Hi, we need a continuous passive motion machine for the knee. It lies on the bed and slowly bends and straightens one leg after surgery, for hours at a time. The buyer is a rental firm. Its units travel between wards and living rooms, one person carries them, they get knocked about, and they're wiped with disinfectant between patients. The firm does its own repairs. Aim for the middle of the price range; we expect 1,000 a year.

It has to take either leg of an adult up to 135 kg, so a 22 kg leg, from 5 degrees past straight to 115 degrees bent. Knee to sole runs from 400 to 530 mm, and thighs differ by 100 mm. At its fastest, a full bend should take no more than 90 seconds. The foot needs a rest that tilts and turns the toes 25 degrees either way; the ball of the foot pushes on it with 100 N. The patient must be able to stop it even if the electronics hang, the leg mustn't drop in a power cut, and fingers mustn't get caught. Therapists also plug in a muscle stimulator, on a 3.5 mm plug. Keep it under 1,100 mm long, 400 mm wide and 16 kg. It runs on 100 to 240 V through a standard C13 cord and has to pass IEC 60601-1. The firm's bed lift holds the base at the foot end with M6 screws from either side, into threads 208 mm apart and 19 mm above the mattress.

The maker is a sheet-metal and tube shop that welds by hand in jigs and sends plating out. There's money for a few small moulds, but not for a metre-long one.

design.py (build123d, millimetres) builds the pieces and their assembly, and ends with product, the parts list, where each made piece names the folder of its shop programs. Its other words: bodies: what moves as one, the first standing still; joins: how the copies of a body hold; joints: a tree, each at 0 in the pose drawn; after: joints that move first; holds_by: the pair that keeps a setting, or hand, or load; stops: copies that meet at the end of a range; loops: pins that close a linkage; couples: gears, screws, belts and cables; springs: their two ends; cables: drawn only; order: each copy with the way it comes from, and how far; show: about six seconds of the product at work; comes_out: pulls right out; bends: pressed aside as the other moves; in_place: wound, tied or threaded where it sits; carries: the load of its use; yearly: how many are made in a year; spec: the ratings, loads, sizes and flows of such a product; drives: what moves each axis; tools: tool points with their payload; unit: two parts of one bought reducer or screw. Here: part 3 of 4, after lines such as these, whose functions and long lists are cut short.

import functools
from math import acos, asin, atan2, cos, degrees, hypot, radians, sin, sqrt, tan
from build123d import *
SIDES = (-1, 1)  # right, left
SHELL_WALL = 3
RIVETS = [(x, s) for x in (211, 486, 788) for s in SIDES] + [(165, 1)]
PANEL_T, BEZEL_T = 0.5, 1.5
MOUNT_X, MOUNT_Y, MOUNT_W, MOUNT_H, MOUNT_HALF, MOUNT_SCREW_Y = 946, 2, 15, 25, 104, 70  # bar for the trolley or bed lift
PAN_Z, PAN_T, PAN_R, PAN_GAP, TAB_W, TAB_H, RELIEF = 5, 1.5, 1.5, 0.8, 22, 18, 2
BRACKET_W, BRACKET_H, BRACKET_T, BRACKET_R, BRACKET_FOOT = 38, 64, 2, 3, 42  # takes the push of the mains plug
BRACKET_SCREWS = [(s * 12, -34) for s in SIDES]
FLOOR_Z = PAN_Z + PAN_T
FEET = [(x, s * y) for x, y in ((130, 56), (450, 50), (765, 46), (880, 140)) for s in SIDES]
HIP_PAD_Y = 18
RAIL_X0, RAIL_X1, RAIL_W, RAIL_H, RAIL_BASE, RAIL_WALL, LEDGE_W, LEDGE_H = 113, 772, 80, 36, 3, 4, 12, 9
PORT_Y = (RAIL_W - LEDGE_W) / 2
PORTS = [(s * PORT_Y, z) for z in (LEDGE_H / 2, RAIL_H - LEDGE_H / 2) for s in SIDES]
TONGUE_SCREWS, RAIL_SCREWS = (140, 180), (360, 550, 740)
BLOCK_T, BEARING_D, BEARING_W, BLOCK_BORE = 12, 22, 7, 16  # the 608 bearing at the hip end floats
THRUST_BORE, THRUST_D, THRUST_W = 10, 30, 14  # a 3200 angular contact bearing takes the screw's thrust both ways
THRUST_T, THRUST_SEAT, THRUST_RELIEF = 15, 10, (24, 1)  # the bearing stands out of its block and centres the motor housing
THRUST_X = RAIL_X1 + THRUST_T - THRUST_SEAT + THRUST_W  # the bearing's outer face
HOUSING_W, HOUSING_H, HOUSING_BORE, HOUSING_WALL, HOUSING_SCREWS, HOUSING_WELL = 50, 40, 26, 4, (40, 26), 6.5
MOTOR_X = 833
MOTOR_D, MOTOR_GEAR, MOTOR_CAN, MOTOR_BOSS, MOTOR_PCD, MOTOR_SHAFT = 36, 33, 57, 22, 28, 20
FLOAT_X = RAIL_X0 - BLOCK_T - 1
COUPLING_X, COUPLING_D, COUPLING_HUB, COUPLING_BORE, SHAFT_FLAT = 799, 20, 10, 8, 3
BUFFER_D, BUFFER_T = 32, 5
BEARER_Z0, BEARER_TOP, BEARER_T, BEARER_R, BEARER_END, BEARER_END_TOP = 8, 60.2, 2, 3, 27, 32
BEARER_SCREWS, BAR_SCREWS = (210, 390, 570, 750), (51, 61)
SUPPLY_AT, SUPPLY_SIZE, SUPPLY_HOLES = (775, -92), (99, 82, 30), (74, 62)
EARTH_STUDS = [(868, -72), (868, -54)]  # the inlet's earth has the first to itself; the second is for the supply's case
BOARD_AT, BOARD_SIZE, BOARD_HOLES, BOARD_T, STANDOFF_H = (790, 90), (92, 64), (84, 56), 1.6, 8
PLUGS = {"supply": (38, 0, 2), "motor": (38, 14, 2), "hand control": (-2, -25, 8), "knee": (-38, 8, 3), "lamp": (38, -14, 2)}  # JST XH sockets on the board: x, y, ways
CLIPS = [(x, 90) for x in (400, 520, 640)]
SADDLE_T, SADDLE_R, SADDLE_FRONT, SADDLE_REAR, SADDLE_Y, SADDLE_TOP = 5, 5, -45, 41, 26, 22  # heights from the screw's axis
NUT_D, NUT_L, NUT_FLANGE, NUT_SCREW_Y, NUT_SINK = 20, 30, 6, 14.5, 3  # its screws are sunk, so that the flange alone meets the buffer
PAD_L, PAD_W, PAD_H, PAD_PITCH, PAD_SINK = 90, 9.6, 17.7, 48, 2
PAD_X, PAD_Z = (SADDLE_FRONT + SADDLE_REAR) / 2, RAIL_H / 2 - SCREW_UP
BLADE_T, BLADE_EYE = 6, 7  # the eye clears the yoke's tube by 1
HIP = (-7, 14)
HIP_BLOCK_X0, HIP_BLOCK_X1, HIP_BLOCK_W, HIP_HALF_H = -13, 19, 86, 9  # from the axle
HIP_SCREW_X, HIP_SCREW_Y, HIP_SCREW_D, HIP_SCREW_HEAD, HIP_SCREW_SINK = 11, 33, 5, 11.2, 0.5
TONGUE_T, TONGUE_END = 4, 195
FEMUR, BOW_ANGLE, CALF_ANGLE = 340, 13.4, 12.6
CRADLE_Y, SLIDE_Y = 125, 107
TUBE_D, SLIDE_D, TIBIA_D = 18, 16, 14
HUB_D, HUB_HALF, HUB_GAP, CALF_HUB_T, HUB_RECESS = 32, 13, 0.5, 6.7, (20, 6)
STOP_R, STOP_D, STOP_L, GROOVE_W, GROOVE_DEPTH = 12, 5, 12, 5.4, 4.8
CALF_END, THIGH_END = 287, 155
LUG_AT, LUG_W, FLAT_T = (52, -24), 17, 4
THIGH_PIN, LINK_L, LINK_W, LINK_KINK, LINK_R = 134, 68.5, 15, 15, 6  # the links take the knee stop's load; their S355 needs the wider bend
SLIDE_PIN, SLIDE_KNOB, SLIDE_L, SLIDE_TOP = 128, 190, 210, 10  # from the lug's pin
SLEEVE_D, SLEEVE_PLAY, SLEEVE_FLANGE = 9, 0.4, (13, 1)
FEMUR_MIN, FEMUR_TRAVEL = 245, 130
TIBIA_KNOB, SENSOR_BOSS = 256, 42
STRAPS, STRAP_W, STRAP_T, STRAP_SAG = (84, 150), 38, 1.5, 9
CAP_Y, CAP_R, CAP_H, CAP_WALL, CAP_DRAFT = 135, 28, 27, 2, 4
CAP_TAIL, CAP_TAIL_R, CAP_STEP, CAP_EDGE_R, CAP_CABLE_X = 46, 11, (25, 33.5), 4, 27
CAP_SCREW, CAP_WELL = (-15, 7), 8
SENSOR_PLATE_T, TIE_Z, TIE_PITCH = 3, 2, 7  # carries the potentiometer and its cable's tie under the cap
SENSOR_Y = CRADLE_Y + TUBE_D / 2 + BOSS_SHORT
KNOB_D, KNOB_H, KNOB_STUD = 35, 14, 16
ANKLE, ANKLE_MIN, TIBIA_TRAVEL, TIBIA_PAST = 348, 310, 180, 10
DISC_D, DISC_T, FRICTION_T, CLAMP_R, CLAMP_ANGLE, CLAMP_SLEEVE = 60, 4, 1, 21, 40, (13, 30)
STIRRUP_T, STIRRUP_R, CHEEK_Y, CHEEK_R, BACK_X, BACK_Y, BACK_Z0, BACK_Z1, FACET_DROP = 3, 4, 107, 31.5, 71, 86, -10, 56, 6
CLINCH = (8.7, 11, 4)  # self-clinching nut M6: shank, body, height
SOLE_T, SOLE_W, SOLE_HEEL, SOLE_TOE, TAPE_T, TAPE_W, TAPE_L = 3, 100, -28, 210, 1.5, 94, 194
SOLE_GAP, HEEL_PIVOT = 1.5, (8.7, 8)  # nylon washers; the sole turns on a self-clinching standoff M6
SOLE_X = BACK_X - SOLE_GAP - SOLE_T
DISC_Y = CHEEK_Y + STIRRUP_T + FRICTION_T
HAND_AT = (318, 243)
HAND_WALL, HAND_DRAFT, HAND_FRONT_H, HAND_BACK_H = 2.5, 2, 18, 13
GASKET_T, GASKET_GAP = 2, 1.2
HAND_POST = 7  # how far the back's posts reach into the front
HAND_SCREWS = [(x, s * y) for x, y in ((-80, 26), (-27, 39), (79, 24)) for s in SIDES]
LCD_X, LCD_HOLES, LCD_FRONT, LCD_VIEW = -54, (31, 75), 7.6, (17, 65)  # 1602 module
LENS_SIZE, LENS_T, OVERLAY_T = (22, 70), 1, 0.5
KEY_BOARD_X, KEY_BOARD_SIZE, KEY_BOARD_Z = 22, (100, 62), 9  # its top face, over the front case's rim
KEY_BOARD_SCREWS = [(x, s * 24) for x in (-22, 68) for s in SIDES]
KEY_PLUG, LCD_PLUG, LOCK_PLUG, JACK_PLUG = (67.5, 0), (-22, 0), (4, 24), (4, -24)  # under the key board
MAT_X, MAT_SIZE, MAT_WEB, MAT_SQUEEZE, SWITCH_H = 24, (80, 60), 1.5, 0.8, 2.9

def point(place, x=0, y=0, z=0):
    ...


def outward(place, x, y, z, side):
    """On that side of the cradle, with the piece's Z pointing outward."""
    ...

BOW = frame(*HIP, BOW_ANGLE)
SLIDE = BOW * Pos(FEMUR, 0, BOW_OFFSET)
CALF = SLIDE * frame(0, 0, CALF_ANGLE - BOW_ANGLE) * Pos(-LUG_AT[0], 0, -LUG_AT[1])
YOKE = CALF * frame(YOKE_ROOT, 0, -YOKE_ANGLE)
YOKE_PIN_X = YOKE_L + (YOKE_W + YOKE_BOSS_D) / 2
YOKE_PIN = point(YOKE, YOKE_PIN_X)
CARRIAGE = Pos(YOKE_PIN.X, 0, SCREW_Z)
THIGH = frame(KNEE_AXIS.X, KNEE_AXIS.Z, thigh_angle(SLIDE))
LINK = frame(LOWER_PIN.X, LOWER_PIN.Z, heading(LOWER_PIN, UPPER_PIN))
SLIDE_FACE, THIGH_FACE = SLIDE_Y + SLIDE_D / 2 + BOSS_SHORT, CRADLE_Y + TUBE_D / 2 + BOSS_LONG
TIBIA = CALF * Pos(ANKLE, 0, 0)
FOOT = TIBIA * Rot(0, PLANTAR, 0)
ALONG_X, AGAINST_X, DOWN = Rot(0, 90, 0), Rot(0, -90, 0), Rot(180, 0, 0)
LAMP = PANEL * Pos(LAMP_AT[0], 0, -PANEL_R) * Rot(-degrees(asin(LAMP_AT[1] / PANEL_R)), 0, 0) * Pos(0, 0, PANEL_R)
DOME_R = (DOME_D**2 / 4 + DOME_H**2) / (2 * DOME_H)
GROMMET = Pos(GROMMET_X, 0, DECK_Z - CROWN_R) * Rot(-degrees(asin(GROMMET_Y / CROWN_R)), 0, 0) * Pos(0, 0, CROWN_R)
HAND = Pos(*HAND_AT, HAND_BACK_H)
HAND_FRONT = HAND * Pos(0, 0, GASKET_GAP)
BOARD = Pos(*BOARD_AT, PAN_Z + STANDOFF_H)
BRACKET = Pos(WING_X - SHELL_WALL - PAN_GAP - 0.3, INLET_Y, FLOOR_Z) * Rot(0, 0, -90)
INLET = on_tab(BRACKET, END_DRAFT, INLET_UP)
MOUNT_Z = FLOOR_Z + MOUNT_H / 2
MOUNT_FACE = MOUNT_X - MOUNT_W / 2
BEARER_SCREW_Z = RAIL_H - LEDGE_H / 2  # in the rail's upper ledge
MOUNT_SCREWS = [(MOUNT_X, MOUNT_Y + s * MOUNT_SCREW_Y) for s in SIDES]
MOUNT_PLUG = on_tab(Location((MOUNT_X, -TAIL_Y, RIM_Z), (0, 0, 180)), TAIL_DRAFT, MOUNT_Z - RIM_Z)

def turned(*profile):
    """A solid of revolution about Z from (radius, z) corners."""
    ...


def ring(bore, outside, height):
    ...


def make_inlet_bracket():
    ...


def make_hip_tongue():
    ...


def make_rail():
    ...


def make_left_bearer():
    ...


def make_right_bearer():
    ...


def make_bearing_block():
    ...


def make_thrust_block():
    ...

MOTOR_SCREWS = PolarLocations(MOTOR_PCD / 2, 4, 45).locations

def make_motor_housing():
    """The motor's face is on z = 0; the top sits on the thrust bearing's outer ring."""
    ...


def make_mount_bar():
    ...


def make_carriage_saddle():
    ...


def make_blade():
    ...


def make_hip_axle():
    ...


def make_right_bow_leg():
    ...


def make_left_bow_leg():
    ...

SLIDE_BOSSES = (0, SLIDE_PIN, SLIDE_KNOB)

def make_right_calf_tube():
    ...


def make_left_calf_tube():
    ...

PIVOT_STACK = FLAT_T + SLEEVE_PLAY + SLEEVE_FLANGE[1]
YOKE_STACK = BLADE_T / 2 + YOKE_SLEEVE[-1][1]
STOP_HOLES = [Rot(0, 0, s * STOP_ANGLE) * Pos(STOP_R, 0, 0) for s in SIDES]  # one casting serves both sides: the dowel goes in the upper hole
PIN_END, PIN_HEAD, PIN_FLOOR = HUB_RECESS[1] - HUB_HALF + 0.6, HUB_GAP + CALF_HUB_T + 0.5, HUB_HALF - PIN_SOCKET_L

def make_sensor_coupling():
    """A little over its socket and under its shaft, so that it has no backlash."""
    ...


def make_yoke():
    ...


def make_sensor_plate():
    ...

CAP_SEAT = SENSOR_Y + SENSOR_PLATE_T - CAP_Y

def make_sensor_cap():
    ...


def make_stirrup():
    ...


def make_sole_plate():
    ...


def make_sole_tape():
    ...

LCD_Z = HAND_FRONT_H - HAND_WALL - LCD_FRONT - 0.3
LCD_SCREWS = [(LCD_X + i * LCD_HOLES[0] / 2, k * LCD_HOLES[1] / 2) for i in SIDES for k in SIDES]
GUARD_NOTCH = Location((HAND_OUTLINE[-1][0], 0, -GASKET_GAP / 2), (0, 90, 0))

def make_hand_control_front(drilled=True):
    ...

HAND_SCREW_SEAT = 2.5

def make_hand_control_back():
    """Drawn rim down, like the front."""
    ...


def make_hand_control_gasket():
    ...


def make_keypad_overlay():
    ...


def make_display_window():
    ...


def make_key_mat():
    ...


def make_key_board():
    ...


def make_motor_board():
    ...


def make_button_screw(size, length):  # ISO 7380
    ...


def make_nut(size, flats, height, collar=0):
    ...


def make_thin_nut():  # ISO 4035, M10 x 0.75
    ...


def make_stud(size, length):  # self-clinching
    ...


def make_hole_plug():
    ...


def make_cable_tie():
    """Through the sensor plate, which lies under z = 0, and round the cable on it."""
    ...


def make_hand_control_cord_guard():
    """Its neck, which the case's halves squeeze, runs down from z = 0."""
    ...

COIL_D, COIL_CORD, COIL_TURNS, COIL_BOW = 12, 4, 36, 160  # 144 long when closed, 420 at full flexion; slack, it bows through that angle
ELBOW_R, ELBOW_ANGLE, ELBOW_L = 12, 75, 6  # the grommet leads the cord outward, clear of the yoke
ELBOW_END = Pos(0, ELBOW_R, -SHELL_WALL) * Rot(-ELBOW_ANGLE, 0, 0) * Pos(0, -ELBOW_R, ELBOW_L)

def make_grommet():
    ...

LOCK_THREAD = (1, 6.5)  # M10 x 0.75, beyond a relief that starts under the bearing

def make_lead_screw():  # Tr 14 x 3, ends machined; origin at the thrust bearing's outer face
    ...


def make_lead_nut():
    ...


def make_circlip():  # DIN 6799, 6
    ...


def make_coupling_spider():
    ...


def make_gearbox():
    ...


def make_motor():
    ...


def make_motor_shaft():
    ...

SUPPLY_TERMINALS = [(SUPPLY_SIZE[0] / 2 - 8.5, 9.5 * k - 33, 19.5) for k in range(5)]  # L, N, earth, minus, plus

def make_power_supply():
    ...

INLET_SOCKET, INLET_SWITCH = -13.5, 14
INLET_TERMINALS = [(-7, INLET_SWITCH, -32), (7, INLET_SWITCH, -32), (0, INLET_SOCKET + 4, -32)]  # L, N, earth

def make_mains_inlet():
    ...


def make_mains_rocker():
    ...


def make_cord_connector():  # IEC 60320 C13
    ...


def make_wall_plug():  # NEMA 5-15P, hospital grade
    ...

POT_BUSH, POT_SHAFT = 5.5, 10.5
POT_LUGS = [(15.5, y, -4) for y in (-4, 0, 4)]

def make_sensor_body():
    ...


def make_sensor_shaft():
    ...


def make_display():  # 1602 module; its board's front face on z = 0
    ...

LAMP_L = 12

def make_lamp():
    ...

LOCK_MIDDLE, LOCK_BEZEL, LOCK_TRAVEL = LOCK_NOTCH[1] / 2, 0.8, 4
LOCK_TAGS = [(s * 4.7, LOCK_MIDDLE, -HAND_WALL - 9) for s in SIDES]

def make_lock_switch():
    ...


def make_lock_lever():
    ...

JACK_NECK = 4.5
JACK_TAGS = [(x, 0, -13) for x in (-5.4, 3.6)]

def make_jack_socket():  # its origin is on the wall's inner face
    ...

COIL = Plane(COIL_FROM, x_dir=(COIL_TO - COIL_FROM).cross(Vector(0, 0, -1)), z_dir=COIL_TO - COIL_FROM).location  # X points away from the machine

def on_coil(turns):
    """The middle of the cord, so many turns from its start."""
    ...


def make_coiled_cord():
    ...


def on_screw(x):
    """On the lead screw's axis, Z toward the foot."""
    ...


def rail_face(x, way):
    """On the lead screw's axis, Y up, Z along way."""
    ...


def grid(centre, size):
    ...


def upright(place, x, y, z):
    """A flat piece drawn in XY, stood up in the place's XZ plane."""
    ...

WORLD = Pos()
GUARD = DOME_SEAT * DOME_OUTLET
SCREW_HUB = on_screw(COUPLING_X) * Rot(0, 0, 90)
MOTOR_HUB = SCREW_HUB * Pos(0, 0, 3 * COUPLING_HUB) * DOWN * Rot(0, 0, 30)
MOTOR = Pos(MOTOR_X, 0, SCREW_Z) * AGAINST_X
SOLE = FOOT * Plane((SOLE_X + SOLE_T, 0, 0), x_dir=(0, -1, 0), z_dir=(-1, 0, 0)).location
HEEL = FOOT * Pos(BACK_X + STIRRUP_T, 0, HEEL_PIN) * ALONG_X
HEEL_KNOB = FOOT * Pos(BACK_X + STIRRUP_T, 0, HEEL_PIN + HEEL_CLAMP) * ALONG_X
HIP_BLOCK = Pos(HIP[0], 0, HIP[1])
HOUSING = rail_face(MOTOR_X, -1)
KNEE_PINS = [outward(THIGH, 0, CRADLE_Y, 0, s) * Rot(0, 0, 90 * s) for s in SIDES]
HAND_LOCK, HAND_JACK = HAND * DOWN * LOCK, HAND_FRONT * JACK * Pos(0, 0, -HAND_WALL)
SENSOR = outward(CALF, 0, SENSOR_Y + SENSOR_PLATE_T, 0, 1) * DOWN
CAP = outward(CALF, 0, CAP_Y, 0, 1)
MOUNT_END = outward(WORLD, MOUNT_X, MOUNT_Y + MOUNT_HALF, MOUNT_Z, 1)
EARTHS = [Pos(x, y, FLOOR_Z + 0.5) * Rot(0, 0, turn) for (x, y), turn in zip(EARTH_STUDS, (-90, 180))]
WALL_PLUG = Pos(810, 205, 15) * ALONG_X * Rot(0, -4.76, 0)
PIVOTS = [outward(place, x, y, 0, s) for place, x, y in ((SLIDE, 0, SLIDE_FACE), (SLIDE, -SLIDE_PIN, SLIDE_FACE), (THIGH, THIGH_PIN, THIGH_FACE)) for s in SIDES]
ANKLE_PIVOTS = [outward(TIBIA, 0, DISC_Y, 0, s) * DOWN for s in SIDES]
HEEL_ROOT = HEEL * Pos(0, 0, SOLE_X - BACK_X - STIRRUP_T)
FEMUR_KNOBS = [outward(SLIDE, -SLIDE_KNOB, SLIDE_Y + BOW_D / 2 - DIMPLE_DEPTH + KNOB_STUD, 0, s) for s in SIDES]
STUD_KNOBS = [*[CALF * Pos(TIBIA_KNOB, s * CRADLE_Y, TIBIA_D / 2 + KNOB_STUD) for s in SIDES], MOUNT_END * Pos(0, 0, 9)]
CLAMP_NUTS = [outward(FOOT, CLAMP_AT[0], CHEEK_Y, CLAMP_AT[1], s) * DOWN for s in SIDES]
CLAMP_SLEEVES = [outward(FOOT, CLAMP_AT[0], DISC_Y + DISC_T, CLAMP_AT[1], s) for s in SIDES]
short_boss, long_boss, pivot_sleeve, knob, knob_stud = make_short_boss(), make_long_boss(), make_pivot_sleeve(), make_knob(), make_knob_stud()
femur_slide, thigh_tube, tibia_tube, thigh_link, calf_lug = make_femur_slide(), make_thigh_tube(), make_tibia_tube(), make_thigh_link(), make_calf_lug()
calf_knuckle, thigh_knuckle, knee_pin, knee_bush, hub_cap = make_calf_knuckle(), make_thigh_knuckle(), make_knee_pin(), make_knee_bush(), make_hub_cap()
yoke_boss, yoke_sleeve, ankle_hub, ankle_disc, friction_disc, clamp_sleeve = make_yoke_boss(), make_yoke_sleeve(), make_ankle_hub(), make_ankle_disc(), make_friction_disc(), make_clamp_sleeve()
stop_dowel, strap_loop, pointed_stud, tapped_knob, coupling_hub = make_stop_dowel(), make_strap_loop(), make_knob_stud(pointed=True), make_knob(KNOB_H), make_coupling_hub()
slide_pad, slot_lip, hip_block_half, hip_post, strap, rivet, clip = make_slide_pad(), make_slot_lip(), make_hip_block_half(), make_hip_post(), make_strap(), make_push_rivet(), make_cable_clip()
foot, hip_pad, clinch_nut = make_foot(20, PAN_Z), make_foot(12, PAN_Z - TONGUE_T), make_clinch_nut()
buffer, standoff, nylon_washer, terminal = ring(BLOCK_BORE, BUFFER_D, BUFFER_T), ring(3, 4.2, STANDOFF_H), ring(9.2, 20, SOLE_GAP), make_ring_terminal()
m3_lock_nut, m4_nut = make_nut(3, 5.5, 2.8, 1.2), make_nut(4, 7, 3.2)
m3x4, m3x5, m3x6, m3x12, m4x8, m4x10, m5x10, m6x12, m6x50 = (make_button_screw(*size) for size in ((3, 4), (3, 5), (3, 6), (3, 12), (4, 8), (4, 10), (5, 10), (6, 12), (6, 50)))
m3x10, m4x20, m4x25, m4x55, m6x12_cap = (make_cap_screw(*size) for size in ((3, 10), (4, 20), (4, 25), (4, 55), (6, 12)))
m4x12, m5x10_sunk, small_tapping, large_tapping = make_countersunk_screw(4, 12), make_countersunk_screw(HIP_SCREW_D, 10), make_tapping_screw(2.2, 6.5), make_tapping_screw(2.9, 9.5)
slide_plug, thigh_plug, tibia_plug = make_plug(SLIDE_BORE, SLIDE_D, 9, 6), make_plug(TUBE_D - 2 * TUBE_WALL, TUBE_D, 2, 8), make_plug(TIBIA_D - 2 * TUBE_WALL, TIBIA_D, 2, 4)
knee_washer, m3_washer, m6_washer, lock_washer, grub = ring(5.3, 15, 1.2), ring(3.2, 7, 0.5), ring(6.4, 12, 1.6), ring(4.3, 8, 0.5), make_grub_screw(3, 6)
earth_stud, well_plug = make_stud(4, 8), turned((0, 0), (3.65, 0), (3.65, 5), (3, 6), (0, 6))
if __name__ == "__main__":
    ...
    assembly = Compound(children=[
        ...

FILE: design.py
        LAMP * Pos(0, 0, PANEL_T) * make_lamp(),  # Power lamp-1
        GROMMET * make_grommet(),  # Grommet-1
        *[Pos(x, y, PAN_Z) * foot for x, y in FEET],  # Foot
        Pos(HIP[0] + HIP_BLOCK_X0, 0, PAN_Z - TONGUE_T) * make_hip_tongue(),  # Hip tongue-1
        *[Pos(HIP[0], s * HIP_PAD_Y, PAN_Z - TONGUE_T) * hip_pad for s in SIDES],  # Hip pad
        *[Pos(x, s * PORT_Y, PAN_Z - TONGUE_T) * DOWN * m4x12 for x in TONGUE_SCREWS for s in SIDES],  # Tongue screw
        *[HIP_BLOCK * Pos(HIP_SCREW_X, s * HIP_SCREW_Y, -HIP_HALF_H) * hip_post for s in SIDES],  # Hip post
        *[HIP_BLOCK * turn * hip_block_half for turn in (DOWN, WORLD)],  # Hip block half
        *[HIP_BLOCK * Pos(HIP_SCREW_X, s * HIP_SCREW_Y, HIP_HALF_H - HIP_SCREW_SINK) * m5x10_sunk for s in SIDES],  # Hip screw
        Pos(RAIL_X0, 0, FLOOR_Z) * make_rail(),  # Rail-1
        *[Pos(x, s * PORT_Y, PAN_Z) * DOWN * m4x8 for x in RAIL_SCREWS for s in SIDES],  # Rail screw
        Location() * make_right_bearer(),  # Right bearer-1
        Location() * make_left_bearer(),  # Left bearer-1
        *[outward(WORLD, x, RAIL_W / 2 + BEARER_T, FLOOR_Z + BEARER_SCREW_Z, s) * m4x10 for s in SIDES for x in BEARER_SCREWS],  # Bearer screw
        rail_face(RAIL_X0, -1) * make_bearing_block(),  # Bearing block-1
        *[Pos(RAIL_X0 - BLOCK_T, y, FLOOR_Z + z) * AGAINST_X * m4x20 for y, z in PORTS],  # Block screw
        on_screw(FLOAT_X) * ring(12.6, BEARING_D, BEARING_W),  # Bearing outer ring-1
        on_screw(FLOAT_X) * ring(8, 12.5, BEARING_W),  # Bearing inner ring-1
        *[on_screw(x) * buffer for x in (RAIL_X0, RAIL_X1 - BUFFER_T)],  # Buffer
        rail_face(RAIL_X1, 1) * make_thrust_block(),  # Thrust block-1
        *[Pos(RAIL_X1 + THRUST_T, y, FLOOR_Z + z) * ALONG_X * m4x25 for y, z in PORTS],  # Thrust block screw
        on_screw(THRUST_X - THRUST_W) * ring(17.1, THRUST_D, THRUST_W),  # Thrust outer ring-1
        on_screw(THRUST_X - THRUST_W) * ring(THRUST_BORE, 17, THRUST_W),  # Thrust inner ring-1
        HOUSING * make_motor_housing(),  # Motor housing-1
        *[HOUSING * Pos(x, y, 0) * DOWN * m4x55 for x, y in grid((0, 0), HOUSING_SCREWS)],  # Housing screw
        MOTOR * make_gearbox(),  # Gearbox-1
        MOTOR * make_motor(),  # Motor-1
        MOTOR_HUB * Pos(0, 0, COUPLING_X + 3 * COUPLING_HUB - MOTOR_X) * make_motor_shaft(),  # Motor shaft-1
        *[HOUSING * place * Pos(0, 0, HOUSING_WALL) * m3x10 for place in MOTOR_SCREWS],  # Motor screw
        on_screw(THRUST_X) * Rot(0, 0, 90) * make_lead_screw(),  # Lead screw-1
        on_screw(THRUST_X) * make_thin_nut(),  # Bearing lock nut-1
        on_screw(FLOAT_X - 0.875) * make_circlip(),  # Circlip-1
        SCREW_HUB * coupling_hub,  # Screw hub-1
        on_screw(COUPLING_X + COUPLING_HUB) * Rot(0, 0, 90) * make_coupling_spider(),  # Coupling spider-1
        MOTOR_HUB * coupling_hub,  # Motor hub-1
        *[place * Pos(SHAFT_FLAT + 6, 0, COUPLING_HUB / 2) * ALONG_X * grub for place in (SCREW_HUB, MOTOR_HUB)],  # Hub grub screw
        CARRIAGE * make_carriage_saddle(),  # Carriage saddle-1
        upright(WORLD, YOKE_PIN.X, 0, YOKE_PIN.Z) * make_blade(),  # Blade-1
        *[outward(CARRIAGE, PAD_X, SADDLE_Y, PAD_Z, s) * slide_pad for s in SIDES],  # Slide pad
        *[outward(CARRIAGE, PAD_X + k * PAD_PITCH / 2, SADDLE_Y + PAD_W - PAD_SINK, PAD_Z, s) * m4x12 for s in SIDES for k in SIDES],  # Pad screw
        on_screw(YOKE_PIN.X + SADDLE_FRONT) * make_lead_nut(),  # Lead nut-1
        *[CARRIAGE * Pos(SADDLE_FRONT - NUT_FLANGE + NUT_SINK, s * NUT_SCREW_Y, 0) * AGAINST_X * m4x8 for s in SIDES],  # Nut screw
        Pos(*SUPPLY_AT, FLOOR_Z) * make_power_supply(),  # Power supply-1
        *[Pos(x, y, PAN_Z) * DOWN * m3_washer for x, y in grid(SUPPLY_AT, SUPPLY_HOLES)],  # Supply washer
        *[Pos(x, y, PAN_Z - 0.5) * DOWN * m3x4 for x, y in grid(SUPPLY_AT, SUPPLY_HOLES)],  # Supply screw
        BRACKET * make_inlet_bracket(),  # Inlet bracket-1
        *[BRACKET * Pos(x, y, -PAN_T) * DOWN * m4x8 for x, y in BRACKET_SCREWS],  # Bracket screw
        *[BRACKET * Pos(x, y, BRACKET_T) * m4_nut for x, y in BRACKET_SCREWS],  # Bracket nut
        INLET * make_mains_inlet(),  # Mains inlet-1
        INLET * Pos(0, INLET_SWITCH, -1) * make_mains_rocker(),  # Mains rocker-1
        INLET * Pos(0, INLET_SOCKET, 3) * make_cord_connector(),  # Cord connector-1
        WALL_PLUG * make_wall_plug(),  # Wall plug-1
        *[Pos(x, y, PAN_Z) * earth_stud for x, y in EARTH_STUDS],  # Earth stud
        *[place * DOWN * lock_washer for place in EARTHS],  # Earth washer
        *[place * terminal for place in EARTHS],  # Earth terminal
        *[place * Pos(0, 0, 0.8) * m4_nut for place in EARTHS],  # Earth nut
        *[Pos(x, y, PAN_Z) * standoff for x, y in grid(BOARD_AT, BOARD_HOLES)],  # Standoff
        BOARD * make_motor_board(),  # Motor board-1
        *[BOARD * Pos(x, y, BOARD_T) * m3x6 for x, y in grid((0, 0), BOARD_HOLES)],  # Board screw
        *[Pos(x, y, FLOOR_Z) * clip for x, y in CLIPS],  # Cable clip
        Pos(MOUNT_X, MOUNT_Y, MOUNT_Z) * make_mount_bar(),  # Mount bar-1
        *[Pos(x, y, PAN_Z) * DOWN * m4x8 for x, y in MOUNT_SCREWS],  # Mount screw
        *[Pos(MOUNT_FACE - BEARER_T, s * y, MOUNT_Z) * AGAINST_X * m4x10 for s in SIDES for y in BAR_SCREWS],  # Bar screw
        MOUNT_PLUG * make_hole_plug(),  # Hole plug-1
        MOUNT_END * ring(6.4, 12, 8),  # Mount spacer-1
        upright(BOW, 0, 0, 0) * make_hip_axle(),  # Hip axle-1
        BOW * make_right_bow_leg(),  # Right bow leg-1
        BOW * make_left_bow_leg(),  # Left bow leg-1
        *[outward(SLIDE, 0, SLIDE_Y, 0, s) * femur_slide for s in SIDES],  # Femur slide
        *[outward(SLIDE, -x, SLIDE_Y + SLIDE_D / 2, 0, s) * short_boss for s in SIDES for x in SLIDE_BOSSES],  # Short boss
        *[CALF * Pos(TIBIA_KNOB, s * CRADLE_Y, TUBE_D / 2) * short_boss for s in SIDES],  # Short boss
        outward(CALF, SENSOR_BOSS, CRADLE_Y + TUBE_D / 2, 0, 1) * short_boss,  # Short boss-9
        *[SLIDE * Pos(SLIDE_TOP, s * SLIDE_Y, 0) * ALONG_X * slide_plug for s in SIDES],  # Slide plug
        *[outward(THIGH, 0, CRADLE_Y, 0, s) * thigh_tube for s in SIDES],  # Thigh tube
        *[outward(THIGH, 0, CRADLE_Y, 0, s) * thigh_knuckle for s in SIDES],  # Thigh knuckle
        *[outward(THIGH, THIGH_PIN, CRADLE_Y + TUBE_D / 2, 0, s) * long_boss for s in SIDES],  # Long boss

        *[THIGH * Pos(THIGH_END, s * CRADLE_Y, 0) * ALONG_X * thigh_plug for s in SIDES],  # Thigh plug
        *[place * knee_pin for place in KNEE_PINS],  # Knee pin
        *[outward(THIGH, 0, CRADLE_Y - HUB_HALF + HUB_RECESS[1], 0, s) * DOWN * knee_washer for s in SIDES],  # Knee washer
        *[outward(THIGH, 0, CRADLE_Y - HUB_HALF + HUB_RECESS[1] - 1.2, 0, s) * DOWN * m5x10 for s in SIDES],  # Knee screw
        *[outward(THIGH, 0, CRADLE_Y - HUB_HALF, 0, s) * DOWN * hub_cap for s in SIDES],  # Hub cap
        *[outward(LINK, 0, SLIDE_FACE + SLEEVE_PLAY / 2, 0, s) * thigh_link for s in SIDES],  # Thigh link
        *[place * pivot_sleeve for place in PIVOTS + ANKLE_PIVOTS],  # Pivot sleeve
        *[place * Pos(0, 0, PIVOT_STACK) * m6x12 for place in PIVOTS],  # Pivot screw
        CALF * Pos(0, -CRADLE_Y, 0) * make_right_calf_tube(),  # Right calf tube-1
        CALF * Pos(0, CRADLE_Y, 0) * make_left_calf_tube(),  # Left calf tube-1
        *[outward(CALF, 0, CRADLE_Y, 0, s) * calf_knuckle for s in SIDES],  # Calf knuckle
        *[outward(CALF, 0, CRADLE_Y + HUB_GAP, 0, s) * DOWN * knee_bush for s in SIDES],  # Knee bush
        *[outward(CALF, 0, CRADLE_Y + HUB_GAP + CALF_HUB_T - STOP_L, 0, s) * place * stop_dowel for s, place in zip(SIDES, STOP_HOLES[::-1])],  # Stop dowel
        *[upright(CALF, LUG_AT[0], s * (SLIDE_FACE + (FLAT_T + SLEEVE_PLAY) / 2), LUG_AT[1]) * calf_lug for s in SIDES],  # Calf lug
        YOKE * make_yoke(),  # Yoke-1
        *[outward(YOKE, YOKE_PIN_X, BLADE_T / 2 + 0.35, 0, s) * yoke_boss for s in SIDES],  # Yoke boss
        *[outward(YOKE, YOKE_PIN_X, BLADE_T / 2, 0, s) * yoke_sleeve for s in SIDES],  # Yoke sleeve
        outward(YOKE, YOKE_PIN_X, YOKE_STACK, 0, -1) * make_button_screw(6, 60),  # Yoke bolt-1
        outward(YOKE, YOKE_PIN_X, YOKE_STACK, 0, 1) * make_nut(6, 10, 5.2, 1.8),  # Yoke nut-1
        *[CALF * Pos(x, 0, 0) * strap for x in STRAPS],  # Strap
        *[outward(CALF, STRAPS[1] + STRAP_W / 2, CRADLE_Y + TUBE_D / 2, 0, s) * strap_loop for s in SIDES],  # Strap loop
        outward(CALF, 0, SENSOR_Y, 0, 1) * make_sensor_plate(),  # Sensor plate-1
        SENSOR * make_sensor_body(),  # Knee sensor-1
        SENSOR * Pos(0, 0, SENSOR_PLATE_T) * make_nut(7, 10, 2.5),  # Sensor nut-1
        KNEE_PINS[1] * Pos(0, 0, SENSOR_Y + SENSOR_PLATE_T - CRADLE_Y) * DOWN * make_sensor_shaft(),  # Sensor shaft-1
        KNEE_PINS[1] * Pos(0, 0, PIN_FLOOR) * make_sensor_coupling(),  # Sensor coupling-1
        outward(CALF, 0, SENSOR_Y, 0, 1) * Pos(CAP_CABLE_X, TIE_Z, 0) * DOWN * make_cable_tie(),  # Cable tie-1
        CAP * make_sensor_cap(),  # Sensor cap-1
        CAP * Pos(SENSOR_BOSS, 0, CAP_SEAT) * turned((3.2, 0), (4.2, 0), (4.2, CAP_WALL), (5.4, CAP_WALL), (5.4, CAP_WALL + 1), (3.2, CAP_WALL + 1)),  # Cap spacer-1
        CAP * Pos(SENSOR_BOSS, 0, CAP_SEAT + CAP_WALL + 1) * m6x12,  # Cap tail screw-1
        CAP * Pos(*CAP_SCREW, CAP_SEAT + CAP_WALL) * m3x5,  # Cap head screw-1
        COIL * make_coiled_cord(),  # Coiled cord-1
        *[outward(TIBIA, 0, CRADLE_Y, 0, s) * DOWN * tibia_tube for s in SIDES],  # Tibia tube
        *[outward(TIBIA, 0, DISC_Y + DISC_T, 0, s) * ankle_hub for s in SIDES],  # Ankle hub
        *[upright(TIBIA, 0, s * (DISC_Y + DISC_T / 2), 0) * ankle_disc for s in SIDES],  # Ankle disc
        *[TIBIA * Pos(TIBIA_PAST, s * CRADLE_Y, 0) * ALONG_X * tibia_plug for s in SIDES],  # Tibia plug
        *[place * Pos(0, 0, PIVOT_STACK) * m6x12_cap for place in ANKLE_PIVOTS],  # Ankle screw
        FOOT * make_stirrup(),  # Stirrup-1
        *[upright(FOOT, 0, s * (DISC_Y - FRICTION_T / 2), 0) * Rot(0, 0, CLAMP_ANGLE) * friction_disc for s in SIDES],  # Friction disc
        *[place * clinch_nut for place in CLAMP_NUTS],  # Clamp nut
        *[place * Pos(0, 0, CLINCH[2]) * m6x50 for place in CLAMP_NUTS],  # Clamp bolt
        *[place * clamp_sleeve for place in CLAMP_SLEEVES],  # Clamp sleeve
        SOLE * make_sole_plate(),  # Sole plate-1
        SOLE * Pos(0, 0, SOLE_T) * make_sole_tape(),  # Sole tape-1
        HEEL_KNOB * Pos(0, 0, SOLE_X - BACK_X - STIRRUP_T) * make_stud(6, 16),  # Sole stud-1
        *[place * Pos(0, 0, -STIRRUP_T - SOLE_GAP) * nylon_washer for place in (HEEL, HEEL_KNOB)],  # Sole washer
        HEEL_ROOT * ring(6, *HEEL_PIVOT),  # Heel pivot-1
        *[place * m6_washer for place in (HEEL_KNOB, HEEL_ROOT * Pos(0, 0, HEEL_PIVOT[1]))],  # Heel washer
        HEEL_ROOT * Pos(0, 0, HEEL_PIVOT[1] + 1.6) * make_button_screw(6, 8),  # Heel screw-1
        *[place * knob for place in FEMUR_KNOBS],  # Femur knob
        *[place * pointed_stud for place in FEMUR_KNOBS],  # Femur knob stud
        *[place * knob for place in STUD_KNOBS],  # Stud knob
        *[place * knob_stud for place in STUD_KNOBS],  # Knob stud
        *[place * Pos(0, 0, CLAMP_SLEEVE[1]) * tapped_knob for place in CLAMP_SLEEVES],  # Tapped knob
        HEEL_KNOB * Pos(0, 0, 1.6) * tapped_knob,  # Tapped knob-3
        HAND * DOWN * make_hand_control_back(),  # Hand control back-1
        HAND * Pos(0, 0, (GASKET_GAP - GASKET_T) / 2) * make_hand_control_gasket(),  # Hand control gasket-1
        HAND_FRONT * make_hand_control_front(),  # Hand control front-1
        *[HAND_FRONT * Pos(x, y, HAND_POST - HAND_SCREW_SEAT) * DOWN * large_tapping for x, y in HAND_SCREWS],  # Case screw
        *[Pos(*HAND_AT, 0.3) * Pos(x, y, 0) * well_plug for x, y in HAND_SCREWS],  # Well plug
        HAND_FRONT * Pos(0, 0, HAND_FRONT_H) * make_keypad_overlay(),  # Keypad overlay-1
        HAND_FRONT * Pos(LCD_X, 0, HAND_FRONT_H - LENS_T) * make_display_window(),  # Display window-1
        HAND_FRONT * Pos(LCD_X, 0, LCD_Z) * make_display(),  # Display-1
        *[HAND_FRONT * Pos(x, y, LCD_Z - BOARD_T) * DOWN * small_tapping for x, y in LCD_SCREWS],  # Display screw
        HAND_FRONT * Pos(0, 0, KEY_BOARD_Z - MAT_SQUEEZE) * make_key_mat(),  # Key mat-1
        HAND_FRONT * Pos(0, 0, KEY_BOARD_Z - BOARD_T) * make_key_board(),  # Key board-1
        *[HAND_FRONT * Pos(x, y, KEY_BOARD_Z - BOARD_T) * DOWN * small_tapping for x, y in KEY_BOARD_SCREWS],  # Key board screw
        HAND_FRONT * GUARD_NOTCH * make_hand_control_cord_guard(),  # Hand control cord guard-1
        HAND_LOCK * make_lock_switch(),  # Lock switch-1
        HAND_LOCK * Pos(-LOCK_TRAVEL / 2, LOCK_MIDDLE, LOCK_BEZEL - 2) * make_lock_lever(),  # Lock lever-1
        HAND_JACK * make_jack_socket(),  # Stimulator socket-1
        HAND_JACK * Pos(0, 0, HAND_WALL) * make_nut(6, 8, 1.8),  # Socket nut-1
    ])


# ---- the product
def xyz(place, x=0, y=0, z=0):
    return [round(v, 3) for v in point(place, x, y, z)]


def way(place, x=0, y=0, z=1):
    return [round(v, 6) for v in (point(place, x, y, z) - point(place)).normalized()]


def copies(name, *numbers):
    return [f"{name}-{n}" for n in numbers]


def first(count, name):
    return copies(name, *range(1, count + 1))


def put(names, side=None, travel=30):
    names = [n if n[0] == "@" or n[-1].isdigit() else n + "-1" for n in ([names] if isinstance(names, str) else names)]
    return {"put": names, "from": side, "travel": travel} if side else {"put": names}


def group(name, *steps):
    return {"group": name, "steps": list(steps)}


def made(material, finish):
    return {"material": material, "finish": finish}


def bought(name, finish, material, **more):
    return {"bought": name, "finish": finish, "material": material, **more}


def thread(male, d, pitch, start, end):
    return {"male": male, "d": d, "pitch": pitch, "from": list(start), "to": list(end)}


def cable(d, finish, *runs):
    """runs: a body's name, then the points on it. At each point the cable heads between its two legs, nearer the shorter one."""
    stops = [(body, Vector(p)) for body, *points in runs for p in points]
    heads = [Vector(), *[(b - a) / (b - a).length ** 2 for (_, a), (_, b) in zip(stops, stops[1:])], Vector()]
    return {"d": d, "finish": finish, "through": [[body, [round(v, 2) for v in p], [round(v, 3) for v in (a + b).normalized()]] for (body, p), a, b in zip(stops, heads, heads[1:])]}


CHROMED, ZINCED = made("mild steel S235", "chrome"), made("mild steel S235", "zinc steel")
MADE = {
    "Shell": made("ABS V0", "white plastic"), "Slot lip": made("rubber EPDM", "#f1f0eb rubber"),
    "Panel": made("PC", "#6cc5c8 plastic"), "Panel bezel": made("ABS", "#8b949c plastic"), "Cable dome": made("ABS", "black plastic"),
    "Pan": made("galvanised steel DX51D", "zinc steel"), **dict.fromkeys(("Hip tongue", "Hip post"), made("mild steel S235", "black paint")), "Hip block half": made("acetal (POM)", "black plastic"),
    "Rail": made("aluminium 6063-T6", "aluminium"), **dict.fromkeys(("Bearing block", "Thrust block", "Motor housing", "Mount bar"), made("aluminium 6061-T6", "aluminium")),
    **dict.fromkeys(("Right bearer", "Left bearer"), made("aluminium 5052-H32", "aluminium")), **dict.fromkeys(("Blade", "Inlet bracket"), made("structural steel S355", "zinc steel")), "Carriage saddle": ZINCED, "Sensor plate": ZINCED, "Slide pad": made("acetal (POM)", "white plastic"),
    **dict.fromkeys(("Femur slide", "Strap loop", "Short boss", "Long boss", "Thigh tube", "Knee pin", "Right calf tube", "Left calf tube", "Calf lug", "Yoke boss", "Tibia tube", "Ankle hub", "Ankle disc", "Clamp sleeve"), CHROMED),
    **dict.fromkeys(("Hip axle", "Right bow leg", "Left bow leg", "Thigh link", "Yoke"), made("structural steel S355", "chrome")), "Calf knuckle": made("cast steel", "chrome"), "Thigh knuckle": made("cast steel", "chrome"),
    "Pivot sleeve": made("phosphor bronze", "nickel"), "Yoke sleeve": made("phosphor bronze", "nickel"),
    "Sensor cap": made("ABS", "white plastic"), "Sensor coupling": made("rubber EPDM", "black rubber"), "Friction disc": made("rubber NBR", "black rubber"),
    "Stirrup": made("aluminium 5052-H32", "aluminium"), "Sole plate": made("aluminium 6061-T6", "aluminium"), "Sole tape": made("fabric", "#e4e2dc fabric"),
    "Hand control front": made("ABS", "black plastic"), "Hand control back": made("ABS", "black plastic"), "Hand control gasket": made("foam", "black rubber"),
    "Keypad overlay": made("PET", "#8fd3d6 plastic"), "Display window": made("acrylic", "clear"), "Key mat": made("silicone", "#dfe6e6 rubber"),
    "Key board": made("FR4", "green plastic"), "Motor board": made("FR4", "green plastic"),
}
# All machine screws and nuts go in with thread locker, but for the knobs, the nylon-insert nuts and the earth studs' nuts.
STANDARD = {
    "ISO10642 M4x12": ("Tongue screw", "Pad screw"), "ISO10642 M5x10": ("Hip screw",),
    "ISO7380 M3x4": ("Supply screw",), "ISO7089 M3": ("Supply washer", "Dome washer"),  # the supply's screws enter it by 2, the most that it allows
    "ISO7380 M3x5": ("Cap head screw",), "ISO7380 M3x6": ("Board screw",), "ISO7380 M3x12": ("Dome screw",), "ISO7380 M4x8": ("Rail screw", "Mount screw", "Bracket screw", "Nut screw"), "ISO7380 M4x10": ("Bearer screw", "Bar screw"),
    "ISO7380 M5x10": ("Knee screw",), "ISO7380 M6x8": ("Heel screw",), "ISO7380 M6x12": ("Pivot screw", "Cap tail screw"), "ISO7380 M6x60": ("Yoke bolt",),
    "ISO4762 M3x10": ("Motor screw",), "ISO4762 M4x20": ("Block screw",), "ISO4762 M4x25": ("Thrust block screw",), "ISO4762 M4x55": ("Housing screw",), "ISO4762 M6x12": ("Ankle screw",), "ISO7380 M6x50": ("Clamp bolt",),
    "ISO4026 M3x6": ("Hub grub screw",), "TAPPING 2.9x9.5": ("Case screw",), "TAPPING 2.2x6.5": ("Display screw", "Key board screw"),
    "ISO4032 M4": ("Earth nut", "Bracket nut"), "ISO10511 M3": ("Dome nut",), "ISO7040 M6": ("Yoke nut",), "ISO4035 M10x0.75": ("Bearing lock nut",), "ISO7089 M6": ("Heel washer",), "DIN6799 6": ("Circlip",),
    "STUD M4x8": ("Earth stud",), "STANDOFF M6x8": ("Heel pivot",), "STUD M6x16": ("Sole stud",), "CLINCH M6": ("Clamp nut",), "FOOT 12x1": ("Hip pad",), "STANDOFF M3x8": ("Standoff",), "FOOT 20x5": ("Foot",), "BEARING 608": ("Bearing outer ring", "Bearing inner ring"),
}
GEAR_MOTOR = "planetary gear motor 36 mm, 24 V, 200 rpm, 0.9 N m"
SCREW_SET, COUPLING = "trapezoidal lead screw Tr14x3 with flanged nut, ends machined", "jaw coupling 20 x 30, bores 8"
THRUST_BEARING, FEMUR_KNOB, LOCK_UNIT = "double-row angular contact ball bearing 3200 2RS, 10 x 30 x 14, C0 4.3 kN", "lobed knob 35 with cone-point stud M6 x 16", "sealed panel slide switch SPST, IP67, 30 V 0.1 A, 4 mm travel"
JACK_UNIT = "audio jack socket 3.5 mm, mono, panel, sealed, 30 V 0.5 A"
INLET_UNIT, SENSOR_UNIT, STUD_KNOB = "IEC C14 inlet 250 V 10 A with two-pole switch and two fuses T1A, snap-in, 2 mm", "conductive plastic potentiometer 20 mm, flatted shaft 4, 10k linear, 300 degrees, 5 million turns", "lobed knob 35 with stud M6 x 16"
BLACK, WHITE, STEEL = ("black plastic", "PA6"), ("white plastic", "PA6"), ("zinc steel", "steel")
HUB_THREAD = [thread(False, 3, 0.5, (COUPLING_D / 2, 0, COUPLING_HUB / 2), (COUPLING_BORE / 2, 0, COUPLING_HUB / 2))]
STUD_THREAD = [thread(True, 6, 1, (0, 0, -1), (0, 0, -KNOB_STUD))]
BOUGHT = {
    "Gearbox": bought(GEAR_MOTOR, "steel", "steel", grams=152, threads=[thread(False, 3, 0.5, xyz(p), xyz(p, z=-7)) for p in MOTOR_SCREWS]),
    "Motor": bought(GEAR_MOTOR, *STEEL, grams=215), "Motor shaft": bought(GEAR_MOTOR, "steel", "steel", grams=11),
    "Lead screw": bought(SCREW_SET, "steel", "steel", threads=[thread(True, THRUST_BORE, 0.75, *[(0, 0, z) for z in LOCK_THREAD])]), "Lead nut": bought(SCREW_SET, "bronze", "bronze"),
    "Screw hub": bought(COUPLING, "aluminium", "aluminium", threads=HUB_THREAD), "Motor hub": bought(COUPLING, "aluminium", "aluminium", threads=HUB_THREAD), "Coupling spider": bought(COUPLING, "red rubber", "TPU"),
    "Thrust outer ring": bought(THRUST_BEARING, "steel", "steel", grams=35), "Thrust inner ring": bought(THRUST_BEARING, "steel", "steel", grams=16),
    "Buffer": bought("self-adhesive rubber buffer ring 16 x 32 x 5", "black rubber", "rubber"),
    "Mount spacer": bought("spacer sleeve 6.4 x 12 x 8", *BLACK), "Hole plug": bought("hole plug 16 mm, flat head 20, panel 0.8 to 3.2", *BLACK),
    "Power supply": bought("enclosed medical power supply 100-240 V to 24 V 2.2 A 50 W", "aluminium", "aluminium", grams=230, threads=[thread(False, 3, 0.5, (x, y, 0), (x, y, 4)) for x, y in grid((0, 0), SUPPLY_HOLES)]),
    "Mains inlet": bought(INLET_UNIT, *BLACK, grams=32), "Mains rocker": bought(INLET_UNIT, *BLACK, grams=2),
    "Cord connector": bought("IEC C13 connector of the mains cord, 10 A", "#d5d2c8 plastic", "PVC"), "Wall plug": bought("NEMA 5-15P hospital grade plug of the mains cord", "#d5d2c8 plastic", "PVC"),
    "Earth terminal": bought("crimp ring terminal M4", "tin", "copper"), "Earth washer": bought("serrated lock washer DIN 6798 A, M4", *STEEL),
    "Cable tie": bought("cable tie 2.5 x 100, nylon, 80 N", *WHITE, flexible=True), "Cable clip": bought("self-adhesive cable clip 4 mm", *WHITE), "Push rivet": bought("push rivet 4 mm", *WHITE),
    "Grommet": bought("elbow grommet moulded on the 4 mm knee cable, 13 mm hole", "black rubber", "rubber"),
    "Dome cord guard": bought("cord guard with 18 mm anchor flange, moulded on the hand control cable, 12 mm hole, 2 mm wall", "black rubber", "rubber"), "Hand control cord guard": bought("cord guard moulded on the hand control cable, 9 mm hole, 2.5 mm wall", "black rubber", "rubber"),
    "Slide plug": bought("ribbed tube plug 16, high head", "black plastic", "LDPE"), "Thigh plug": bought("ribbed tube plug 18, plated", "chrome", "ABS"), "Tibia plug": bought("ribbed tube plug 14, plated", "chrome", "ABS"), "Well plug": bought("silicone plug for a 6.5 mm hole", "black rubber", "silicone"), "Hub cap": bought("soft hole plug 20", "black plastic", "TPE"),
    "Knee bush": bought("flanged composite bush 10 x 12 x 7, flange 18", "tin", "steel"), "Stop dowel": bought("hardened dowel pin 5 m6 x 12, steel, ISO 8734", "steel", "steel"), "Knee washer": bought("large washer DIN 9021 M5", *STEEL), "Sole washer": bought("nylon washer 9.2 x 20 x 1.5", *WHITE),
    "Stud knob": bought(STUD_KNOB, *BLACK), "Knob stud": bought(STUD_KNOB, *STEEL, threads=STUD_THREAD), "Femur knob": bought(FEMUR_KNOB, *BLACK), "Femur knob stud": bought(FEMUR_KNOB, *STEEL, threads=STUD_THREAD),
    "Tapped knob": bought("lobed knob 35 with open brass insert M6", *BLACK, threads=[thread(False, 6, 1, (0, 0, 0), (0, 0, 10))]),
    "Cap spacer": bought("flanged compression limiter 6.4 x 8.4 x 2", *STEEL),
    "Strap": bought("hook and loop webbing strap 38 mm", "#c9b27c fabric", "fabric"),
    "Knee sensor": bought(SENSOR_UNIT, *STEEL, grams=12, threads=[thread(True, 7, 0.75, (0, 0, 0), (0, 0, POT_BUSH))]), "Sensor shaft": bought(SENSOR_UNIT, "steel", "steel", grams=1.1),
    "Sensor nut": bought("panel nut M7 x 0.75", *STEEL, threads=[thread(False, 7, 0.75, (0, 0, 0), (0, 0, 2.5))]),
    "Power lamp": bought("panel LED, green, 2 V 20 mA, 5 mm hole, with leads", "#1d4a2c plastic", "PC", grams=1),
    "Lock switch": bought(LOCK_UNIT, "#c4c8cc plastic", "PA6", grams=2), "Lock lever": bought(LOCK_UNIT, "#c4c8cc plastic", "PA6", grams=0.1),
    "Stimulator socket": bought(JACK_UNIT, *BLACK, grams=1.2, threads=[thread(True, 6, 0.5, (0, 0, 0), (0, 0, JACK_NECK))]),
    "Socket nut": bought("panel nut M6 x 0.5", "nickel", "brass", threads=[thread(False, 6, 0.5, (0, 0, 0), (0, 0, 1.8))]),
    "Display": bought("character LCD module 1602, 5 V", "#7f9a78 plastic", "FR4", grams=32), "Coiled cord": bought("coiled cable 3 x 0.14 mm2, 4 mm, 144 closed, to 570", "black rubber", "TPU"),
}

UP, UNDER, FOOTWARD, HIPWARD = [0, 0, 1], [0, 0, -1], [1, 0, 0], [-1, 0, 0]
OUT = {1: [0, -1, 0], 2: [0, 1, 0]}  # by copy: right, left
INN = {1: OUT[2], 2: OUT[1]}
HANDS = {1: "right", 2: "left"}
CALF_TUBES = {1: "Right calf tube-1", 2: "Left calf tube-1"}
BOW_LEGS = {1: "Right bow leg-1", 2: "Left bow leg-1"}
BEARERS = {1: "Right bearer-1", 2: "Left bearer-1"}
FEMURS, TIBIAS = [[(name, 1, -1), ("left " + name, 2, 1)] for name in ("femur", "tibia")]  # joint, copy, side
RAISE = [0, -1, 0]  # a positive turn lifts the foot end of a link
FLEXED = RAIL_X0 + BUFFER_T - (YOKE_PIN.X + SADDLE_FRONT - NUT_FLANGE)  # the buffer, a few degrees past the controller's limit of 115
EXTENDED = RAIL_X1 - BUFFER_T - (YOKE_PIN.X + SADDLE_REAR)  # the buffer, at -5 degrees with the longest femur; with a shorter one the knee's dowels stop it
FEMUR_RANGE = [FEMUR_MIN - FEMUR, FEMUR_MIN + FEMUR_TRAVEL - FEMUR]
TIBIA_RANGE = [ANKLE_MIN - ANKLE, ANKLE_MIN + TIBIA_TRAVEL - ANKLE]
LEG_KG = 22  # a sixth of a 135 kg patient
PUSH, PEAK = 600, 820  # newtons at the nut: 0.9 N m on the screw at 33 % gives 620; the peak is at the bridge's current limit
LOOSE = {f"{name} knob": 720 for name, _, _ in FEMURS}  # two turns lift the points out of their dimples


def hinge(name, on, moves, at, **more):
    return {"name": name, "type": "hinge", "on": on, "moves": moves, "at": at, "axis": RAISE, **more}


def across(p, y):
    return [round(p.X, 3), y, round(p.Z, 3)]


def board_plug(name, pin=0):
    x, y, ways = PLUGS[name]
    return point(BOARD, x, y + (pin - (ways - 1) / 2) * 2.5 * (ways == 2), BOARD_T)


def key_plug(at, side):
    """Where a lead leaves a two-way socket under the key board, and turns."""
    return [point(HAND_FRONT, at[0], at[1] + side, KEY_BOARD_Z - BOARD_T - drop) for drop in (0, 8)]


def supply_terminal(k, rise=0):
    return Vector(*SUPPLY_AT, FLOOR_Z + rise) + SUPPLY_TERMINALS[k]


def over(p, rise, back=0):
    return p + (back, 0, rise)


def inlet_lead(k, *rest):
    x, y, z = INLET_TERMINALS[k]
    return ("frame", point(INLET, x, y, z), point(INLET, x, y, z - 4), *rest)


CABLE_LOOP = [(610 - 70 * sin(radians(a)), 315 - 70 * cos(radians(a)), 3 + 6 * (a > 260)) for a in range(0, 361, 45)]  # slack on the floor
# Each lead that goes with the shell has a loop of slack, so that the shell can be lifted off and the plugs and clips reached
SERVICE_LOOP = [(765, 62, 42), (700, 56, 40), (672, 76, 40), (700, 98, 42), (770, 86, 50)]
KNEE_LOOP = [(340 - 30 * sin(radians(a)) - a / 10, 84 + 30 * cos(radians(a)), FLOOR_Z + 2.5 + a / 60) for a in range(0, 721, 45)]
LAMP_LOOP = [(850, 104, 52), (800, 112, 56), (760, 118, 50), (748, 128, 48), (762, 138, 48), (820, 136, 56), (875, 122, 58), (900, 75, 58), (915, 45, 62)]
HAND_GUARD = HAND_FRONT * GUARD_NOTCH

# Supply rails
#   Mains, 100-240 V, 0.6 A: wall plug, cord, inlet with two fuses and a two-pole switch, brown and blue leads to the power supply.
#     Earth runs from the inlet to its own stud in the pan, and from a second stud to the supply's case.
#   24 V, 2.2 A: power supply, red and black leads, motor board (fuse 2 A).
#   5 V, 0.1 A: regulator on the motor board, for the hand control, its display, the knee sensor and the power lamp.
# Motor, 24 V, 1 A rated, limited to 1.4 A: DRV8871 bridge on the motor board, red and blue leads. A shunt in the motor's own lead gives
#   2.5 V +- 1 V an ampere at any duty, and the controller reverses at the set force: 0.6 A lifts the rated leg, a stall reads 1.4 A.
#   The screw locks itself, so there is no brake.
# Knee sensor: three cores through the coiled cord and the motor board to the controller's analogue input.
#   A broken angle or current core reads out of range there; a broken supply or enable core drops the relay.
# Stop key: it clears a latch on the key board, and the relay that feeds the bridge stays out until the start key sets it again,
#   whatever the controller does. A watchdog clears the same latch at power-up, and 0.2 s after the controller hangs.
# Lockout switch: two leads to an input of the controller. Stimulator socket: two leads to an isolated contact on the key board, 60 V 0.1 A.
CABLES = [
    cable(7, "#d5d2c8 rubber", ("frame", point(INLET, 0, INLET_SOCKET, 45), point(INLET, 0, INLET_SOCKET, 55), (988, -112, 34), (1000, -50, 14), (1000, 60, 3.5), (985, 165, 3.5), (930, 205, 8), point(WALL_PLUG, z=66), point(WALL_PLUG, z=52))),
    cable(2, "brown plastic", inlet_lead(0, (845, -128, 48), over(supply_terminal(0), 9, 3), supply_terminal(0))),
    cable(2, "blue plastic", inlet_lead(1, (845, -120, 53), over(supply_terminal(1), 9, 3), supply_terminal(1))),
    cable(2, "green plastic", inlet_lead(2, (857, -122, 17), point(EARTHS[0], 26, 0, 2.2), point(EARTHS[0], 16, 0, 2.2))),
    cable(2, "green plastic", ("frame", point(EARTHS[1], 16, 0, 2.2), point(EARTHS[1], 22, 0, 2.2), (834, -80, 26), over(supply_terminal(2), 12, 4), supply_terminal(2))),
    *[cable(2, colour, ("frame", supply_terminal(3 + k), over(supply_terminal(3 + k), 12), (816 + 4 * k, -55, 59), (816 + 4 * k, 45, 59), over(board_plug("supply", k), 20), board_plug("supply", k))) for k, colour in enumerate(("black plastic", "red plastic"))],
    *[cable(2, colour, ("frame", board_plug("motor", k), over(board_plug("motor", k), 16), (860, 96 + 4 * k, 38), (930 + 3 * k, 50, 42), (942, 24 * k - 10, 38), point(MOTOR, 0, 24 * k - 12, -MOTOR_GEAR - MOTOR_CAN - 6))) for k, colour in enumerate(("red plastic", "blue plastic"))],
    *[cable(1, colour, ("frame", board_plug("lamp", k), over(board_plug("lamp", k), 22), *[(x, y, z + 2 * k) for x, y, z in LAMP_LOOP], point(LAMP, 0, 2 * k - 1, -LAMP_L - 12), point(LAMP, 0, 2 * k - 1, PANEL_T - LAMP_L))) for k, colour in enumerate(("black plastic", "red plastic"))],
    cable(5.5, "black rubber", ("frame", board_plug("hand control"), over(board_plug("hand control"), 10), *SERVICE_LOOP, (835, 52, 68), (854, 26, 78), point(GUARD, z=-16), point(GUARD, z=DOME_R - 14), point(GUARD, z=DOME_R + 18), (760, 14, 84), (748, 48, 86), (750, 105, 77), (748, 170, 62), (735, 215, 22), (690, 245, 3), *CABLE_LOOP, (480, HAND_AT[1], 9), point(HAND_GUARD, z=36), point(HAND_GUARD, z=-6), point(HAND_FRONT, *KEY_PLUG, KEY_BOARD_Z - BOARD_T))),
    cable(4, "black rubber", ("frame", board_plug("knee"), over(board_plug("knee"), 12), (725, 94, 28), *[(x + d, y, FLOOR_Z + 4) for x, y in CLIPS[::-1] for d in (8, -8)], *KNEE_LOOP, point(GROMMET, z=-22), point(GROMMET, z=-SHELL_WALL), point(GROMMET * ELBOW_END, z=-ELBOW_L), point(GROMMET * ELBOW_END), point(COIL, *on_coil(0)))),
    cable(4, "black rubber", ("calf", point(COIL, *on_coil(COIL_TURNS)), point(CALF, CAP_CABLE_X, CAP_Y + 4.5, -22), point(CALF, CAP_CABLE_X, SENSOR_Y - 2, -9), point(CALF, CAP_CABLE_X, SENSOR_Y - 2, 6))),
    *[cable(1, colour, ("calf", point(CALF, CAP_CABLE_X + 1 - k, SENSOR_Y - 2, 6), point(CALF, CAP_CABLE_X - 1 - 1.5 * k, SENSOR_Y - 0.5, 12.5), point(CALF, CAP_CABLE_X - 3 - 2 * k, SENSOR_Y + 5, 12), point(SENSOR, x + 5 - 2 * k, y + 2, z), point(SENSOR, x, y, z))) for k, (colour, (x, y, z)) in enumerate(zip(("red plastic", "white plastic", "black plastic"), POT_LUGS))],
    cable(1, "grey plastic", ("frame", point(HAND_FRONT, *LCD_PLUG, KEY_BOARD_Z - BOARD_T), point(HAND_FRONT, LCD_PLUG[0] - 2, -4, -2), point(HAND_FRONT, LCD_X + 20, -10, -5), point(HAND_FRONT, LCD_X + 15.5, -13, LCD_Z - BOARD_T - 5))),
    *[cable(1, "white plastic", ("frame", *key_plug(LOCK_PLUG, s), point(HAND_FRONT, -36, 33 + s, -4), point(HAND_LOCK, x, y, z - 3), point(HAND_LOCK, x, y, z))) for s, (x, y, z) in zip(SIDES, LOCK_TAGS)],
    *[cable(1, "yellow plastic", ("frame", *key_plug(JACK_PLUG, s), point(HAND_FRONT, -45, s - 20, -6), point(HAND_JACK, x, y - 4, z - 4), point(HAND_JACK, x, y, z))) for s, (x, y, z) in zip(SIDES, JACK_TAGS)],
]

product = {
    "name": "Knee continuous passive motion machine",
    "yearly": 1000,
    "pieces": {
        **{name: {"folder": name.lower().replace(" ", "_"), **words} for name, words in MADE.items()},
        **{name: {"bought": size, **({"finish": "zinc steel"} if size.startswith("ISO") else {})} for size, names in STANDARD.items() for name in names},
        **BOUGHT,
    },

    "bodies": {
        "frame": ["Pan-1"],
        "carriage": ["Carriage saddle-1", "Blade-1", "Lead nut-1", "Yoke bolt-1", "Yoke nut-1", *first(2, "Slide pad"), *first(4, "Pad screw"), *first(2, "Nut screw"), *first(2, "Yoke sleeve")],
        "screw": ["Lead screw-1", "Bearing lock nut-1", "Circlip-1", "Screw hub-1", "Coupling spider-1", "Motor hub-1", "Motor shaft-1", *first(2, "Hub grub screw"), "Bearing inner ring-1", "Thrust inner ring-1"],
        "bow": ["Hip axle-1", *BOW_LEGS.values()],
        **{f"{hand} slide": [f"{n}-{k}" for n in ("Femur slide", "Slide plug")] + copies("Short boss", 3 * k - 2, 3 * k - 1, 3 * k) + copies("Pivot sleeve", k, k + 2) + copies("Pivot screw", k, k + 2) for k, hand in HANDS.items()},
        **{f"{hand} knob": [f"Femur knob-{k}", f"Femur knob stud-{k}"] for k, hand in HANDS.items()},
        **{f"{hand} thigh": [f"{n}-{k}" for n in ("Thigh tube", "Thigh knuckle", "Long boss", "Thigh plug", "Knee pin", "Knee washer", "Knee screw", "Hub cap")] + [f"Pivot sleeve-{k + 4}", f"Pivot screw-{k + 4}"] + ["Sensor shaft-1", "Sensor coupling-1"] * (k == 2) for k, hand in HANDS.items()},
        **{f"{hand} link": [f"Thigh link-{k}"] for k, hand in HANDS.items()},
        "calf": ["Yoke-1", *CALF_TUBES.values(), *[c for n in ("Calf knuckle", "Knee bush", "Stop dowel", "Calf lug", "Yoke boss", "Strap", "Strap loop", "Stud knob", "Knob stud") for c in first(2, n)], *copies("Short boss", 7, 8, 9), "Sensor plate-1", "Knee sensor-1", "Sensor nut-1", "Cable tie-1", "Sensor cap-1", "Cap spacer-1", "Cap tail screw-1", "Cap head screw-1"],
        **{f"{hand} tibia": [f"{n}-{k}" for n in ("Tibia tube", "Ankle hub", "Ankle disc", "Tibia plug", "Ankle screw")] + [f"Pivot sleeve-{k + 6}"] for k, hand in HANDS.items()},
        "stirrup": ["Stirrup-1", *[c for n in ("Friction disc", "Clamp nut", "Clamp bolt", "Clamp sleeve", "Tapped knob") for c in first(2, n)]],
        "sole": ["Sole plate-1", "Sole tape-1", "Sole stud-1", *first(2, "Sole washer"), *first(2, "Heel washer"), "Heel screw-1", "Heel pivot-1", "Tapped knob-3"],
    },
    "joins": [
        *[[c, "Pan-1", "glue"] for c in first(len(FEET), "Foot") + first(3, "Cable clip")],
        *[[c, "Pan-1", "press"] for c in first(4, "Standoff") + first(2, "Earth stud")],  # self-clinching: the sheet flows into their grooves
        *[[c, "Pan-1", "snap"] for c in first(len(RIVETS), "Push rivet")], ["Mains inlet-1", "Inlet bracket-1", "snap"],
        *[[c, "Shell-1", "glue"] for c in first(2, "Slot lip") + ["Panel-1", "Panel bezel-1", "Power lamp-1"]],
        ["Grommet-1", "Shell-1", "snap"], ["Hole plug-1", "Shell-1", "snap"], ["Dome cord guard-1", "Cable dome-1", "snap"], ["Cable tie-1", "Sensor plate-1", "tie"],
        ["Cord connector-1", "Mains inlet-1", "press"],  # plugged in, and held by its contacts
        ["Buffer-1", "Bearing block-1", "glue"], ["Buffer-2", "Thrust block-1", "glue"],
        ["Blade-1", "Carriage saddle-1", "weld"], ["Circlip-1", "Lead screw-1", "snap"], ["Bearing inner ring-1", "Lead screw-1", "press"],
        *[[c, "Hip tongue-1", "weld"] for c in first(2, "Hip post")],  # plug welds, from beneath
        *[[leg, "Hip axle-1", "weld"] for leg in BOW_LEGS.values()],
        *[[c, f"Femur slide-{k}", "weld"] for k in HANDS for c in copies("Short boss", 3 * k - 2, 3 * k - 1, 3 * k)],
        *[[f"{n}-{k}", f"Thigh tube-{k}", "weld"] for k in HANDS for n in ("Thigh knuckle", "Long boss")],
        *[[c, tube_copy, "weld"] for k, tube_copy in CALF_TUBES.items() for c in (f"Calf knuckle-{k}", f"Calf lug-{k}", f"Short boss-{k + 6}", f"Strap loop-{k}", "Yoke-1")],
        ["Short boss-9", CALF_TUBES[2], "weld"],
        *[[f"{a}-{k}", f"{b}-{k}", how] for k in HANDS for a, b, how in (("Slide plug", "Femur slide", "press"), ("Knee pin", "Thigh knuckle", "press"), ("Thigh plug", "Thigh tube", "press"), ("Tibia plug", "Tibia tube", "press"), ("Hub cap", "Thigh knuckle", "press"), ("Knee bush", "Calf knuckle", "press"), ("Stop dowel", "Calf knuckle", "press"), ("Ankle hub", "Tibia tube", "weld"), ("Ankle disc", "Ankle hub", "weld"))],
        *[join for k in HANDS for join in ([f"Yoke boss-{k}", "Yoke-1", "weld"], [f"Friction disc-{k}", "Stirrup-1", "glue"], [f"Hip pad-{k}", "Hip tongue-1", "glue"])],
        *[[c, tube_copy, "tie"] for c in first(2, "Strap") for tube_copy in CALF_TUBES.values()],  # looped round both tubes and closed by hook and loop
        *[[c, "Sole plate-1", "press"] for c in ("Sole stud-1", "Heel pivot-1")], *[[c, "Stirrup-1", "press"] for c in first(2, "Clamp nut")],
        ["Sensor coupling-1", "Knee pin-2", "press"], ["Sensor shaft-1", "Sensor coupling-1", "press"], ["Lock switch-1", "Hand control back-1", "glue"],
        ["Sole tape-1", "Sole plate-1", "glue"], ["Keypad overlay-1", "Hand control front-1", "glue"], ["Display window-1", "Hand control front-1", "glue"],
        *[[c, "Hand control back-1", "press"] for c in first(len(HAND_SCREWS), "Well plug")],
    ],
